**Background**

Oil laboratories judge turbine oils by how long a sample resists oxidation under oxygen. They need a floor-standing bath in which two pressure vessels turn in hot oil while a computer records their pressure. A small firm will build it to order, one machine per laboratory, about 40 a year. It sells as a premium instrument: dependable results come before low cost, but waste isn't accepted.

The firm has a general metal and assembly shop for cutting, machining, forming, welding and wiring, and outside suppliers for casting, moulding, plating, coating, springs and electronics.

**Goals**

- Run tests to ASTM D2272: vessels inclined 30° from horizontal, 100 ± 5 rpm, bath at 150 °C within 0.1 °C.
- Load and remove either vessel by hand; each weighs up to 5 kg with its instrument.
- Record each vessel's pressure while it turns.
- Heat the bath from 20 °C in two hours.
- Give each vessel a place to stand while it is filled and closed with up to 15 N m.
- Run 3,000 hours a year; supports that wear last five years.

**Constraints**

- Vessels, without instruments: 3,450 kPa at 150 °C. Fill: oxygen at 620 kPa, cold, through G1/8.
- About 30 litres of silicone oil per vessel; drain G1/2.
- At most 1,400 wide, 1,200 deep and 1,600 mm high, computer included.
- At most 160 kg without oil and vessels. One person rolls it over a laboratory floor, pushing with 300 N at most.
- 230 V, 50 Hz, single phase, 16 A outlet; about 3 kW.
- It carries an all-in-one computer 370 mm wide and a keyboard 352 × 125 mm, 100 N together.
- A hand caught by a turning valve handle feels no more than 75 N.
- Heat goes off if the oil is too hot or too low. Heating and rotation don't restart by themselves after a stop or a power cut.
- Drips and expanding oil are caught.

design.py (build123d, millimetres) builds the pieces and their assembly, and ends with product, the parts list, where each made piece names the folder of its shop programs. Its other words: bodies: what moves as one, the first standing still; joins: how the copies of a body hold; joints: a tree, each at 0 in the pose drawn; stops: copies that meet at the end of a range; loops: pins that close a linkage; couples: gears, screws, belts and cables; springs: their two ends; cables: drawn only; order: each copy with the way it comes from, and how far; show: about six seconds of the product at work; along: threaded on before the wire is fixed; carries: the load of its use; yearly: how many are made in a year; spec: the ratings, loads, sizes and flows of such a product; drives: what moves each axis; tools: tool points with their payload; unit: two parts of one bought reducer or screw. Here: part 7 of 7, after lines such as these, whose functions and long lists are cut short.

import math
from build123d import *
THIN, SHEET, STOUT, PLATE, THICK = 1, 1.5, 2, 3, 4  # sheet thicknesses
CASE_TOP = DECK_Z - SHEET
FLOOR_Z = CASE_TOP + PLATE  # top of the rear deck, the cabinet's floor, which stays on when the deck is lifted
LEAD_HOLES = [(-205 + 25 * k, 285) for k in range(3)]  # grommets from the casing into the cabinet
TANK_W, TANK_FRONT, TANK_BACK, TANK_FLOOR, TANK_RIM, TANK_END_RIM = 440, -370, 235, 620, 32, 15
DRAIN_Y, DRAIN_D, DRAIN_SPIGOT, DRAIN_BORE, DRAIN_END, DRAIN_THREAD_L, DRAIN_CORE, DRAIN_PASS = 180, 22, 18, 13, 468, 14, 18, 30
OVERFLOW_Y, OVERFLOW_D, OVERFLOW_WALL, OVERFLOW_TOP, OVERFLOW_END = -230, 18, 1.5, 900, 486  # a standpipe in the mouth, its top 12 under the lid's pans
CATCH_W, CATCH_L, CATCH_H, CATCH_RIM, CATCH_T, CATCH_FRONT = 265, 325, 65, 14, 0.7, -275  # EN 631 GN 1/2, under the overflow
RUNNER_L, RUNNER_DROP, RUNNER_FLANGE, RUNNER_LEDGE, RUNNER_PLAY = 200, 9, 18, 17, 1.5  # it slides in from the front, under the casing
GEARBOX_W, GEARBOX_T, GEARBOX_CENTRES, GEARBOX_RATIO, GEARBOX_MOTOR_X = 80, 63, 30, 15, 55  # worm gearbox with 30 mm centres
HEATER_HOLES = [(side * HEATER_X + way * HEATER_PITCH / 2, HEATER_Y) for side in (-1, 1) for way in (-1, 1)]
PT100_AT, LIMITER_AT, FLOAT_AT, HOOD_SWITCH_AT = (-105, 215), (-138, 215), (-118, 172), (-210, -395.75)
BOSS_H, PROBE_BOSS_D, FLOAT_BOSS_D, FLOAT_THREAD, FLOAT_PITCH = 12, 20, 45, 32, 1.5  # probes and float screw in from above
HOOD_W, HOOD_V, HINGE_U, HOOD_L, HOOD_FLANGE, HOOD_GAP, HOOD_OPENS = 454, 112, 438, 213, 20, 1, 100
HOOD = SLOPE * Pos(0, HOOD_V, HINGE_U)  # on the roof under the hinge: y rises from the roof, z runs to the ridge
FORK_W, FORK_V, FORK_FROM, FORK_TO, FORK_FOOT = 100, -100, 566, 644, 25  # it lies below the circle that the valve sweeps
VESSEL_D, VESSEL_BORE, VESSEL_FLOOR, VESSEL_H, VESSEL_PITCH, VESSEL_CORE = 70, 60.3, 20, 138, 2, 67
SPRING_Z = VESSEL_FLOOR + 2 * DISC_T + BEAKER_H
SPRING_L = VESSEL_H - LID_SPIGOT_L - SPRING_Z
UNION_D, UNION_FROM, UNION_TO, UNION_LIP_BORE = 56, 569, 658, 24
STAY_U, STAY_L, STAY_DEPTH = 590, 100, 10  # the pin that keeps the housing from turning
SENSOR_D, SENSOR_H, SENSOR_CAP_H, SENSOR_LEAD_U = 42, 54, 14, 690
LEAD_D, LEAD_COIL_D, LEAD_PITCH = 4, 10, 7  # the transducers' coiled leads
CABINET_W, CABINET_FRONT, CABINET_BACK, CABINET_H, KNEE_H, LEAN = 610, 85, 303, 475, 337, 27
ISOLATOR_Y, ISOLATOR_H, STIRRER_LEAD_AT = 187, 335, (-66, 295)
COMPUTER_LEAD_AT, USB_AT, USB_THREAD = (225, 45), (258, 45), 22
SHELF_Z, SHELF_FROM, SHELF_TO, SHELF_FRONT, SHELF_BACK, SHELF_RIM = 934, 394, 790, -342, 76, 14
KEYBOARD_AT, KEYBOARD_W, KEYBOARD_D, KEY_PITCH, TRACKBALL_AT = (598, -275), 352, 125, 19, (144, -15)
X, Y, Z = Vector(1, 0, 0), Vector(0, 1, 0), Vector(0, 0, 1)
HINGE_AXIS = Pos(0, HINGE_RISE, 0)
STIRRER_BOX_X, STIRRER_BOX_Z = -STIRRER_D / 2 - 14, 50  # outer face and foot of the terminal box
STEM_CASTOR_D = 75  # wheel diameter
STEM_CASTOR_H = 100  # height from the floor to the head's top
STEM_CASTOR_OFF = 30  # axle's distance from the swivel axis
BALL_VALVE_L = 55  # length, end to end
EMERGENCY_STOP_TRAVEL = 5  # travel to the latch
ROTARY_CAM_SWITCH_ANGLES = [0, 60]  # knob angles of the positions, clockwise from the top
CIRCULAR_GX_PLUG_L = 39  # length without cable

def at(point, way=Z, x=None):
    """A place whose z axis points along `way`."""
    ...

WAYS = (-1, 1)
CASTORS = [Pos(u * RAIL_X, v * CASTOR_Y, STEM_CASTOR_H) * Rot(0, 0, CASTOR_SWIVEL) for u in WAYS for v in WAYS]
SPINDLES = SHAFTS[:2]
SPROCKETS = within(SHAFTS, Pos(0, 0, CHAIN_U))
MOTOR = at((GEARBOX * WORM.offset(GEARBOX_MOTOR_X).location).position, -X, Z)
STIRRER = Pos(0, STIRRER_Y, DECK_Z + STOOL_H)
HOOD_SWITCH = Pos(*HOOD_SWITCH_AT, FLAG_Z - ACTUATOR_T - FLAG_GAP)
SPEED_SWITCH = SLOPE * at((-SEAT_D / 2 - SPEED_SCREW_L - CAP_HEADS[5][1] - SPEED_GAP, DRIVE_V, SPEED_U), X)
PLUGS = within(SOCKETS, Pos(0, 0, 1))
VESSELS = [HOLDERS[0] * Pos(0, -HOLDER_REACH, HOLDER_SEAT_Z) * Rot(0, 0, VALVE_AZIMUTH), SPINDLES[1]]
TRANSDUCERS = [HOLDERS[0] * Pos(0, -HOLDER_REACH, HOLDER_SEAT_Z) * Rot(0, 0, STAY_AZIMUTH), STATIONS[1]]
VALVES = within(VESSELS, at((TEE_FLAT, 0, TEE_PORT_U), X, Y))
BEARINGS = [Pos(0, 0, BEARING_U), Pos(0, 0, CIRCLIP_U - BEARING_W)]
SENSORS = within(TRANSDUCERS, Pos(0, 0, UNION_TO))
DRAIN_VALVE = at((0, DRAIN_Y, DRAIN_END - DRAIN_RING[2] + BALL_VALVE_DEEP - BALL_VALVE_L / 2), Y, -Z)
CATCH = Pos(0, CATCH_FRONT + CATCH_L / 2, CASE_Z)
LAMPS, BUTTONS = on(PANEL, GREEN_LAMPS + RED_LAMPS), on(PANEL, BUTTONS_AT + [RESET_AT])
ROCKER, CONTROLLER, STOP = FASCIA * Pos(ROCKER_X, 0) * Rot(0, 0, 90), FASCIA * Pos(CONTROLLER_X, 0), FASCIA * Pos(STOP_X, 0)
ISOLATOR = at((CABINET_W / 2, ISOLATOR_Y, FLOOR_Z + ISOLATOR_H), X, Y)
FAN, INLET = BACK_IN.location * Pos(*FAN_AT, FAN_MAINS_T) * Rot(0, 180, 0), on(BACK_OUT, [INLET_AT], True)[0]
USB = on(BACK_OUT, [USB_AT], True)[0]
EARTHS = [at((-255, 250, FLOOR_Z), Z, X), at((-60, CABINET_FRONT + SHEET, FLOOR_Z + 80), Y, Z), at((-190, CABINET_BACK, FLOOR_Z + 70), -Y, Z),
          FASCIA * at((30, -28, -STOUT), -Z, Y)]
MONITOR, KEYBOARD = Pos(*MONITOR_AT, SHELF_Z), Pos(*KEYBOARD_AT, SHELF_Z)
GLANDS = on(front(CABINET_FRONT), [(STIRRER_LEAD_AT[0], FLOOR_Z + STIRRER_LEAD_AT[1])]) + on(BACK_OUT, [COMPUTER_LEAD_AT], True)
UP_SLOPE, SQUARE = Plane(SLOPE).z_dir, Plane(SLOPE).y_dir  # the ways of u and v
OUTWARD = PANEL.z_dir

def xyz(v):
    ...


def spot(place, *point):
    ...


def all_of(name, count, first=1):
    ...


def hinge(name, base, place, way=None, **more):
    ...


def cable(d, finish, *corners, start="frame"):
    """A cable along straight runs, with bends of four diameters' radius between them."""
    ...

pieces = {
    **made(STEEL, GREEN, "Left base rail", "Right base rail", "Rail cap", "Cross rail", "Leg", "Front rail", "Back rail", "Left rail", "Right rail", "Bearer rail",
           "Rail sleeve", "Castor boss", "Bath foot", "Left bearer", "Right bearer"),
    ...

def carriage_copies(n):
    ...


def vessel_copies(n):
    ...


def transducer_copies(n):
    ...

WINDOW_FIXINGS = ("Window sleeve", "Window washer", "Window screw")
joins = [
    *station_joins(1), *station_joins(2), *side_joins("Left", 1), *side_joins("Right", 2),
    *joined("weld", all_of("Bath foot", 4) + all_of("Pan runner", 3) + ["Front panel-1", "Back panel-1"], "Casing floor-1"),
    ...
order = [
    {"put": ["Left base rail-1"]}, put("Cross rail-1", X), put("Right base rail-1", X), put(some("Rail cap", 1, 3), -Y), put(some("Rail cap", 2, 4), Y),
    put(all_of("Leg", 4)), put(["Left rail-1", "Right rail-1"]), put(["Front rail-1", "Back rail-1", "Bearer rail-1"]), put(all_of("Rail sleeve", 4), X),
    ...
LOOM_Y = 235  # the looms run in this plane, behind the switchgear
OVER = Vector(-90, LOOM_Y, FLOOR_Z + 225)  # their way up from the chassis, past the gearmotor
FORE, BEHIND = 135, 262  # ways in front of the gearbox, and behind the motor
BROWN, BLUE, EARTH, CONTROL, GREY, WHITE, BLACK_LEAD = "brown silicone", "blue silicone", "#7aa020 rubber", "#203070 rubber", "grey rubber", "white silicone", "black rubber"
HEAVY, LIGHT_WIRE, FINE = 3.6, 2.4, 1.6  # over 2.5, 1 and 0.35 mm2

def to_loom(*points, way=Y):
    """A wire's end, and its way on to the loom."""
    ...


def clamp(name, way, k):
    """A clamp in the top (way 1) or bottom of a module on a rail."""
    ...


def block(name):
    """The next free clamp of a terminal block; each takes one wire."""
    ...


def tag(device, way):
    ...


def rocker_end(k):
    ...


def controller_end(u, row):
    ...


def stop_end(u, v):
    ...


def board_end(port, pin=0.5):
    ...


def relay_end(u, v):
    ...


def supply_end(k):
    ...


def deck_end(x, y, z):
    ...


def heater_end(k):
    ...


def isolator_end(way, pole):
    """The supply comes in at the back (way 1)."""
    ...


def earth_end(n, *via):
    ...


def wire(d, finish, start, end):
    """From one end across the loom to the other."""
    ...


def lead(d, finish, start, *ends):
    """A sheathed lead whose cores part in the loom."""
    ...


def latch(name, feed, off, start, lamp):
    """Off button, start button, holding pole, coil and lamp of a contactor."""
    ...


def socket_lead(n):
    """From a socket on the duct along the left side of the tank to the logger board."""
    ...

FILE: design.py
def transducer_lead(n, *via):
    """Coiled along a curve through the points given, and straight at both ends."""
    axis, reach = Spline(*via), SENSOR_D / 2 + 7
    start = [spot(SENSORS[n - 1], 0, -out, SENSOR_LEAD_U - UNION_TO) for out in (reach, reach + 18)]
    end = [spot(PLUGS[n - 1], 0, 0, CIRCULAR_GX_PLUG_L + out) for out in (25, 0)]
    quarters, coil, out = 4 * round(axis.length / LEAD_PITCH), [], X
    for k in range(1, quarters):
        along = axis % (k / quarters)
        out = along.cross(out).normalized()
        way = along.cross(out) * math.pi * LEAD_COIL_D + along * LEAD_PITCH
        coil.append(["frame", xyz(axis @ (k / quarters) + out * LEAD_COIL_D / 2), xyz(way.normalized())])
    first, last = cable(LEAD_D, BLACK_LEAD, *start, via[0], start=f"transducer {n}"), cable(LEAD_D, BLACK_LEAD, via[-1], *end)
    return {**first, "through": first["through"] + coil + last["through"]}


def behind_motor(x, z):
    return [Vector(x, BEHIND, z), Vector(x, BEHIND, OVER.Z), Vector(x - 45, LOOM_Y, OVER.Z)]


def from_computer(k, x, z):
    y = CABINET_BACK + 52 - 20 * k
    return [*[spot(MONITOR, 25 * k - 40, back, 10) for back in (190, 240)], Vector(420, y, z), Vector(x, y, z)]


INLET_ENDS = [to_loom(spot(INLET, x, y, -30)) for x, y in ((-6.5, -4), (6.5, -4), (0, 4))]
MOTOR_END = to_loom(*[spot(MOTOR, out, 78.5, -82.8) for out in (43, 85)], way=X + Y)
FAN_END = to_loom(*[spot(FAN, 0, -out, 1) for out in (72, 95)])
STIRRER_END = to_loom(*[spot(STIRRER, STIRRER_BOX_X - 8, 0, STIRRER_BOX_Z + out) for out in (86, 125)], (STIRRER_LEAD_AT[0], 20, FLOOR_Z + STIRRER_LEAD_AT[1]))
RELAY_OUT = relay_end(-1, -1)[0]
FLOAT_END = deck_end(*FLOAT_AT, FLOOR_Z + BOSS_H + 18)
HOOD_SWITCH_END = to_loom(*[spot(HOOD_SWITCH, 0, 0, -out) for out in (50, 80)], (-284, HOOD_SWITCH_AT[1], 871), (-284, LEAD_HOLES[2][1], 871), (*LEAD_HOLES[2], 871),
                          (*LEAD_HOLES[2], FLOOR_Z + 130))
COMPUTER_END = from_computer(0, COMPUTER_LEAD_AT[0], GLANDS[1].position.Z) + behind_motor(COMPUTER_LEAD_AT[0], GLANDS[1].position.Z)
cables = [
    # Mains, heaters and earth
    *[wire(HEAVY, colour, *run) for k, (colour, name) in enumerate(((BROWN, "L"), (BLUE, "N")))
      for run in ((INLET_ENDS[k], isolator_end(1, WAYS[k])), (isolator_end(-1, WAYS[k]), clamp("breaker", 1, k)), (clamp("breaker", -1, k), block(name)))],
    wire(HEAVY, BROWN, block("L"), clamp("heat", 1, 0)), wire(HEAVY, BROWN, clamp("heat", -1, 0), relay_end(-1, 1)), cable(HEAVY, BROWN, RELAY_OUT, (*HEATER_HOLES[0], RELAY_OUT.Z), heater_end(0)[0]),
    wire(HEAVY, BLUE, block("N"), clamp("heat", 1, 1)), wire(HEAVY, BLUE, clamp("heat", -1, 1), heater_end(1)),
    *[cable(HEAVY, colour, *heater_end(k)[:2], *[(HEATER_HOLES[j][0], FORE + 8 * k, CASE_TOP + 62) for j in (k, 3 - k)], *heater_end(3 - k)[1::-1])
      for k, colour in enumerate((BROWN, BLUE))],
    *[wire(HEAVY, EARTH, end, block("earth")) for end in (INLET_ENDS[2], earth_end(1, spot(EARTHS[0], 45, LOOM_Y - EARTHS[0].position.Y, 70)),
                                                          earth_end(2, *to_loom(spot(EARTHS[1], 45, 0, 40), spot(EARTHS[1], 140, 0, 40))), earth_end(3), earth_end(4))],
    *lead(6, GREY, COMPUTER_END, block("L"), block("N"), block("earth")),
    # Behind the fuse and the rocker
    *[wire(LIGHT_WIRE, BROWN, *run) for run in ((block("L"), clamp("fuse", 1, 0)), (clamp("fuse", -1, 0), rocker_end(1)), (clamp("motor", -1, 0), clamp("overload", 1, 0)))],
    *[wire(LIGHT_WIRE, BROWN, block("switched L"), end) for end in (rocker_end(3), supply_end(0), controller_end(-1, 5), clamp("heat", 1, 2), clamp("motor", 1, 0))],
    wire(LIGHT_WIRE, BLUE, block("N"), rocker_end(0)), wire(LIGHT_WIRE, EARTH, block("earth"), supply_end(2)),
    *[wire(LIGHT_WIRE, BLUE, block("switched N"), end) for end in (rocker_end(2), supply_end(1), controller_end(-1, 4), clamp("motor", 1, 1))],
    *lead(6, GREY, MOTOR_END, clamp("overload", -1, 0), clamp("motor", -1, 1), block("earth")),
    *lead(5, GREY, STIRRER_END, clamp("heat", -1, 2), block("switched N"), block("earth")),
    *lead(3.4, BLACK_LEAD, FAN_END, block("switched L"), block("switched N"), block("earth")),
    # 24 V: supplies, the two coil circuits, the lamps
    *[wire(FINE, CONTROL, block("24 V"), end) for end in (supply_end(4), stop_end(-1, -1), stop_end(1, -1), board_end("supply", 0), clamp("limiter", 1, 0), tag(LAMPS[0], -1))],
    *[wire(FINE, CONTROL, block("0 V"), end) for end in (supply_end(3), board_end("supply", 1), clamp("limiter", 1, 1), tag(LAMPS[0], 1))],
    wire(FINE, CONTROL, stop_end(-1, 1), clamp("limiter", 1, 2)), wire(FINE, WHITE, clamp("limiter", -1, 2), FLOAT_END), *latch("heat", FLOAT_END, BUTTONS[2], BUTTONS[0], LAMPS[1]),
    wire(FINE, CONTROL, stop_end(1, 1), clamp("overload", 1, 1)), wire(4, GREY, clamp("overload", -1, 1), HOOD_SWITCH_END),
    *latch("motor", HOOD_SWITCH_END, BUTTONS[3], BUTTONS[1], LAMPS[2]),
    wire(FINE, CONTROL, stop_end(-1, -1), tag(BUTTONS[4], 1)), wire(FINE, CONTROL, tag(BUTTONS[4], -1), clamp("limiter", 1, 3)),
    *[wire(FINE, CONTROL, end, tag(lamp, -1)) for end, lamp in zip((clamp("limiter", -1, 3), FLOAT_END, clamp("overload", -1, 2)), LAMPS[3:])],
    *[wire(FINE, CONTROL, tag(LAMPS[k], 1), tag(LAMPS[j], 1)) for k, j in ((0, 1), (1, 2), (2, 5), (5, 4), (4, 3))],
    *[wire(FINE, CONTROL, tag(lamp, -1), board_end("status", k)) for k, lamp in enumerate(LAMPS[1:])],
    # Signals
    wire(4, WHITE, deck_end(*PT100_AT, FLOOR_Z + BOSS_H + 30), controller_end(1, 0)), wire(4, WHITE, deck_end(*LIMITER_AT, FLOOR_Z + BOSS_H + 30), clamp("limiter", -1, 0)),
    *[wire(FINE, CONTROL, controller_end(1, row), relay_end(1, way)) for row, way in zip((3, 4), WAYS)],
    *[wire(FINE, CONTROL, controller_end(-1, k), board_end("bath", k)) for k in (0, 1)],
    cable(4, GREY, spot(SPEED_SWITCH, 0, 0, -50), (board_end("speed")[0].X, *tuple(SPEED_SWITCH.position)[1:]), board_end("speed")[0]),
    socket_lead(1), socket_lead(2),
    transducer_lead(1, (-326, -446, 1160), (-328, -448, 1060), (-324, -458, 920), (-296, -480, 812), (-241, -480, 759), (-195, -480, 725), (-150, -478, 712)),
    transducer_lead(2, (130, -614, 985), (146, -618, 900), (132, -605, 780), (116, -588, 695), (112, -566, 655), (118, -546, 675)),
    wire(4, GREY, board_end("usb"), [spot(USB, 0, 0, -16), *behind_motor(USB_AT[0], USB.position.Z)]),
    cable(4, GREY, *from_computer(1, USB_AT[0], USB.position.Z), spot(USB, 0, 0, -5)),
    cable(3, GREY, spot(KEYBOARD, 165, KEYBOARD_D / 2, 8), (763, -140, SHELF_Z + 8), spot(MONITOR, 146, 10, 8)),
]

VESSEL_BODIES = ("frame", "carriage 2")
product = {
    "name": "Two-station RPVOT oil oxidation bath",
    "yearly": 40,
    "pieces": pieces,
    "bodies": {
        "frame": [],
        "drive shaft": ["Gearbox wheel-1", "Sprocket-3", "Sprocket screw, thread lock-5", "Speed screw, thread lock-1"],
        "drive rotor": ["Drive rotor-1"],
        "carriage 1": carriage_copies(1),
        "carriage 2": carriage_copies(2) + vessel_copies(2),
        "transducer 1": transducer_copies(1),
        "transducer 2": transducer_copies(2),
        **{f"needle {n}": [f"Valve knob-{n}"] for n in (1, 2)},
        "stirrer": ["Stirrer rotor-1", "Coupling-1", "Coupling screw, thread lock-1", "Coupling screw, thread lock-2", "Stirrer shaft-1", "Propeller-1"],
        "hood": ["Hood-1", "Window-1", "Switch flag-1", *all_of("Stop pin", 2), *all_of("Window nut", 6), *[copy for name in WINDOW_FIXINGS for copy in all_of(name, 6)],
                 *all_of("Moving leaf", 2), *all_of("Hinge nut", 4, 5), *all_of("Hinge screw, thread lock", 4, 5),
                 "Hood magnet-1", "Hood magnet nut-1", "Handle-1", *all_of("Handle screw, thread lock", 2)],
        "drain lever": ["Drain lever-1"],
        "catch pan": ["Catch pan-1"],
        "stop button": ["Stop head-1"],
        "isolator": ["Isolator knob-1"],
        "fan": ["Fan rotor-1"],
        **{f"castor {n}": [f"Castor fork-{n}"] for n in range(1, 5)},
        **{f"wheel {n}": [f"Castor wheel-{n}"] for n in range(1, 5)},
    },
    "joins": joins,
    "joints": [
        hinge("drive shaft", "frame", SPROCKETS[2]),
        hinge("drive rotor", "frame", MOTOR),
        hinge("carriage 1", "frame", SPINDLES[0]),
        hinge("carriage 2", "frame", SPINDLES[1]),
        hinge("transducer 1", "frame", TRANSDUCERS[0] * BEARINGS[0], after={"hood": HOOD_OPENS}),
        hinge("transducer 2", "carriage 2", TRANSDUCERS[1] * BEARINGS[0]),
        *[{**hinge(f"needle {n}", body, place, pitch=0.75, range=[0, 720]), "type": "screw"} for n, body, place in zip((1, 2), VESSEL_BODIES, VALVES)],
        hinge("stirrer", "frame", STIRRER),
        hinge("hood", "frame", HOOD * HINGE_AXIS, -X, range=[0, HOOD_OPENS], holds_by=["Moving leaf-1", "Fixed leaf-1"]),
        hinge("drain lever", "frame", DRAIN_VALVE, range=[0, 90], holds_by=["Drain lever-1", "Drain valve-1"]),
        {**hinge("catch pan", "frame", CATCH * Pos(0, 0, -RUNNER_DROP), -Y, range=[0, CATCH_L], comes_out=True), "type": "slide"},
        {**hinge("stop button", "frame", STOP, -OUTWARD, range=[0, EMERGENCY_STOP_TRAVEL], holds_by=["Stop head-1", "Stop body-1"]), "type": "slide"},
        hinge("isolator", "frame", ISOLATOR, -X, range=ROTARY_CAM_SWITCH_ANGLES, holds_by=["Isolator knob-1", "Isolator body-1"]),
        hinge("fan", "frame", FAN),
        *[hinge(f"castor {n}", "frame", place) for n, place in enumerate(CASTORS, 1)],
        *[hinge(f"wheel {n}", f"castor {n}", place * at((STEM_CASTOR_OFF, 0, STEM_CASTOR_D / 2 - STEM_CASTOR_H), Y)) for n, place in enumerate(CASTORS, 1)],
    ],
    "stops": [{"joint": "hood", "at": 0, "between": ["Hood-1", "Drip tray-1"]}, {"joint": "hood", "at": HOOD_OPENS, "between": ["Stop pin-1", "Hood stop-1"]},
              {"joint": "catch pan", "at": 0, "between": ["Catch pan-1", "Pan runner-3"]}],
    # The stay pin stands in its fork, so the sensor keeps still while the vessel turns in it.
    "loops": [{"between": ["frame", "transducer 2"], "type": "slot", "at": xyz(spot(TRANSDUCERS[1], 0, FORK_V - PLATE / 2, STAY_U)), "axis": xyz(UP_SLOPE), "along": xyz(SQUARE)}],
    "springs": [{"copy": f"Beaker spring-{n}", "from": [body, xyz(spot(place, 0, 0, SPRING_Z))], "to": [body, xyz(spot(place, 0, 0, SPRING_Z + SPRING_L))]}
                for n, body, place in zip((1, 2), VESSEL_BODIES, VESSELS)],
    "couples": [
        {"follows": "drive rotor", "drive": "drive shaft", "ratio": GEARBOX_RATIO, "between": ["Drive rotor-1", "Gearbox wheel-1"], "unit": True},
        *[{"follows": f"carriage {n}", "drive": "drive shaft", "between": [f"Sprocket-{n}", "Sprocket-3"], "belt": "Chain-1"} for n in (1, 2)],
    ],
    # 180 W at 1400 rpm give 1.23 N m; times 15, and 0.7 for the worm: 13 N m. Under the light load of two vessels the motor makes 1480 rpm: 98.7 rpm.
    "drives": [
        {"joint": "drive shaft", "by": ["Drive motor-1", "Drive rotor-1"], "rated": 13, "peak": 21, "speed": 592},
        {"joint": "stirrer", "by": ["Stirrer motor-1", "Stirrer rotor-1"], "rated": 0.28, "peak": 0.45, "speed": 8100},
    ],
    "tools": [{"on": f"Carriage-{n}", "at": xyz(place.position), "payload_kg": 5} for n, place in enumerate(SPINDLES, 1)],
    "carries": [{"on": ["Tank trough-1"], "newtons": 650}, {"on": ["Shelf-1"], "newtons": 100}],
    "cables": cables,
    "order": order,
    "show": [
        {"move": {"hood": HOOD_OPENS}, "seconds": 1.2},
        {"move": {"hood": 0}, "seconds": 1.2},  # the vessels turn only under the shut hood
        {"light": True, "seconds": 0.2},
        {"move": {"drive shaft": 2160, "stirrer": 7200, "fan": 7200}, "seconds": 3.65, "steady": True},
    ],
    "spec": {"grams": 120000, "size": [1200, 1065, 1415], "volts": 230, "watts": 3000, "hot": {"Heater-1": 200, "Heater-2": 200},
             "mates": [["Needle valve-1", "G1/8"], ["Needle valve-2", "G1/8"], ["Drain valve-1", "G1/2"]],
             "loads": [{"in": "Vessel body-1", "bar": 34.5}, {"in": "Vessel body-2", "bar": 34.5}],
             "flows": [{"of": "oxygen", "bar": 14, "in": xyz(spot(VALVES[0], 18, 0, 40)), "out": xyz(spot(VESSELS[0], 0, 0, VESSEL_H)), "open": {"needle 1": 720},
                        "shut": {"needle 1": 0}},
                       {"of": "oil", "bar": 0.03, "in": [0, DRAIN_Y, TANK_FLOOR - 5], "out": xyz(spot(DRAIN_VALVE, BALL_VALVE_L / 2 - 3, 0, 0)), "open": {"drain lever": 90},
                        "shut": {"drain lever": 0}, "bore": 10},
                       {"of": "oil", "bar": 0.03, "in": [0, OVERFLOW_Y, OVERFLOW_TOP - 5], "out": [0, OVERFLOW_Y, OVERFLOW_END + 5], "bore": 12}]},
}
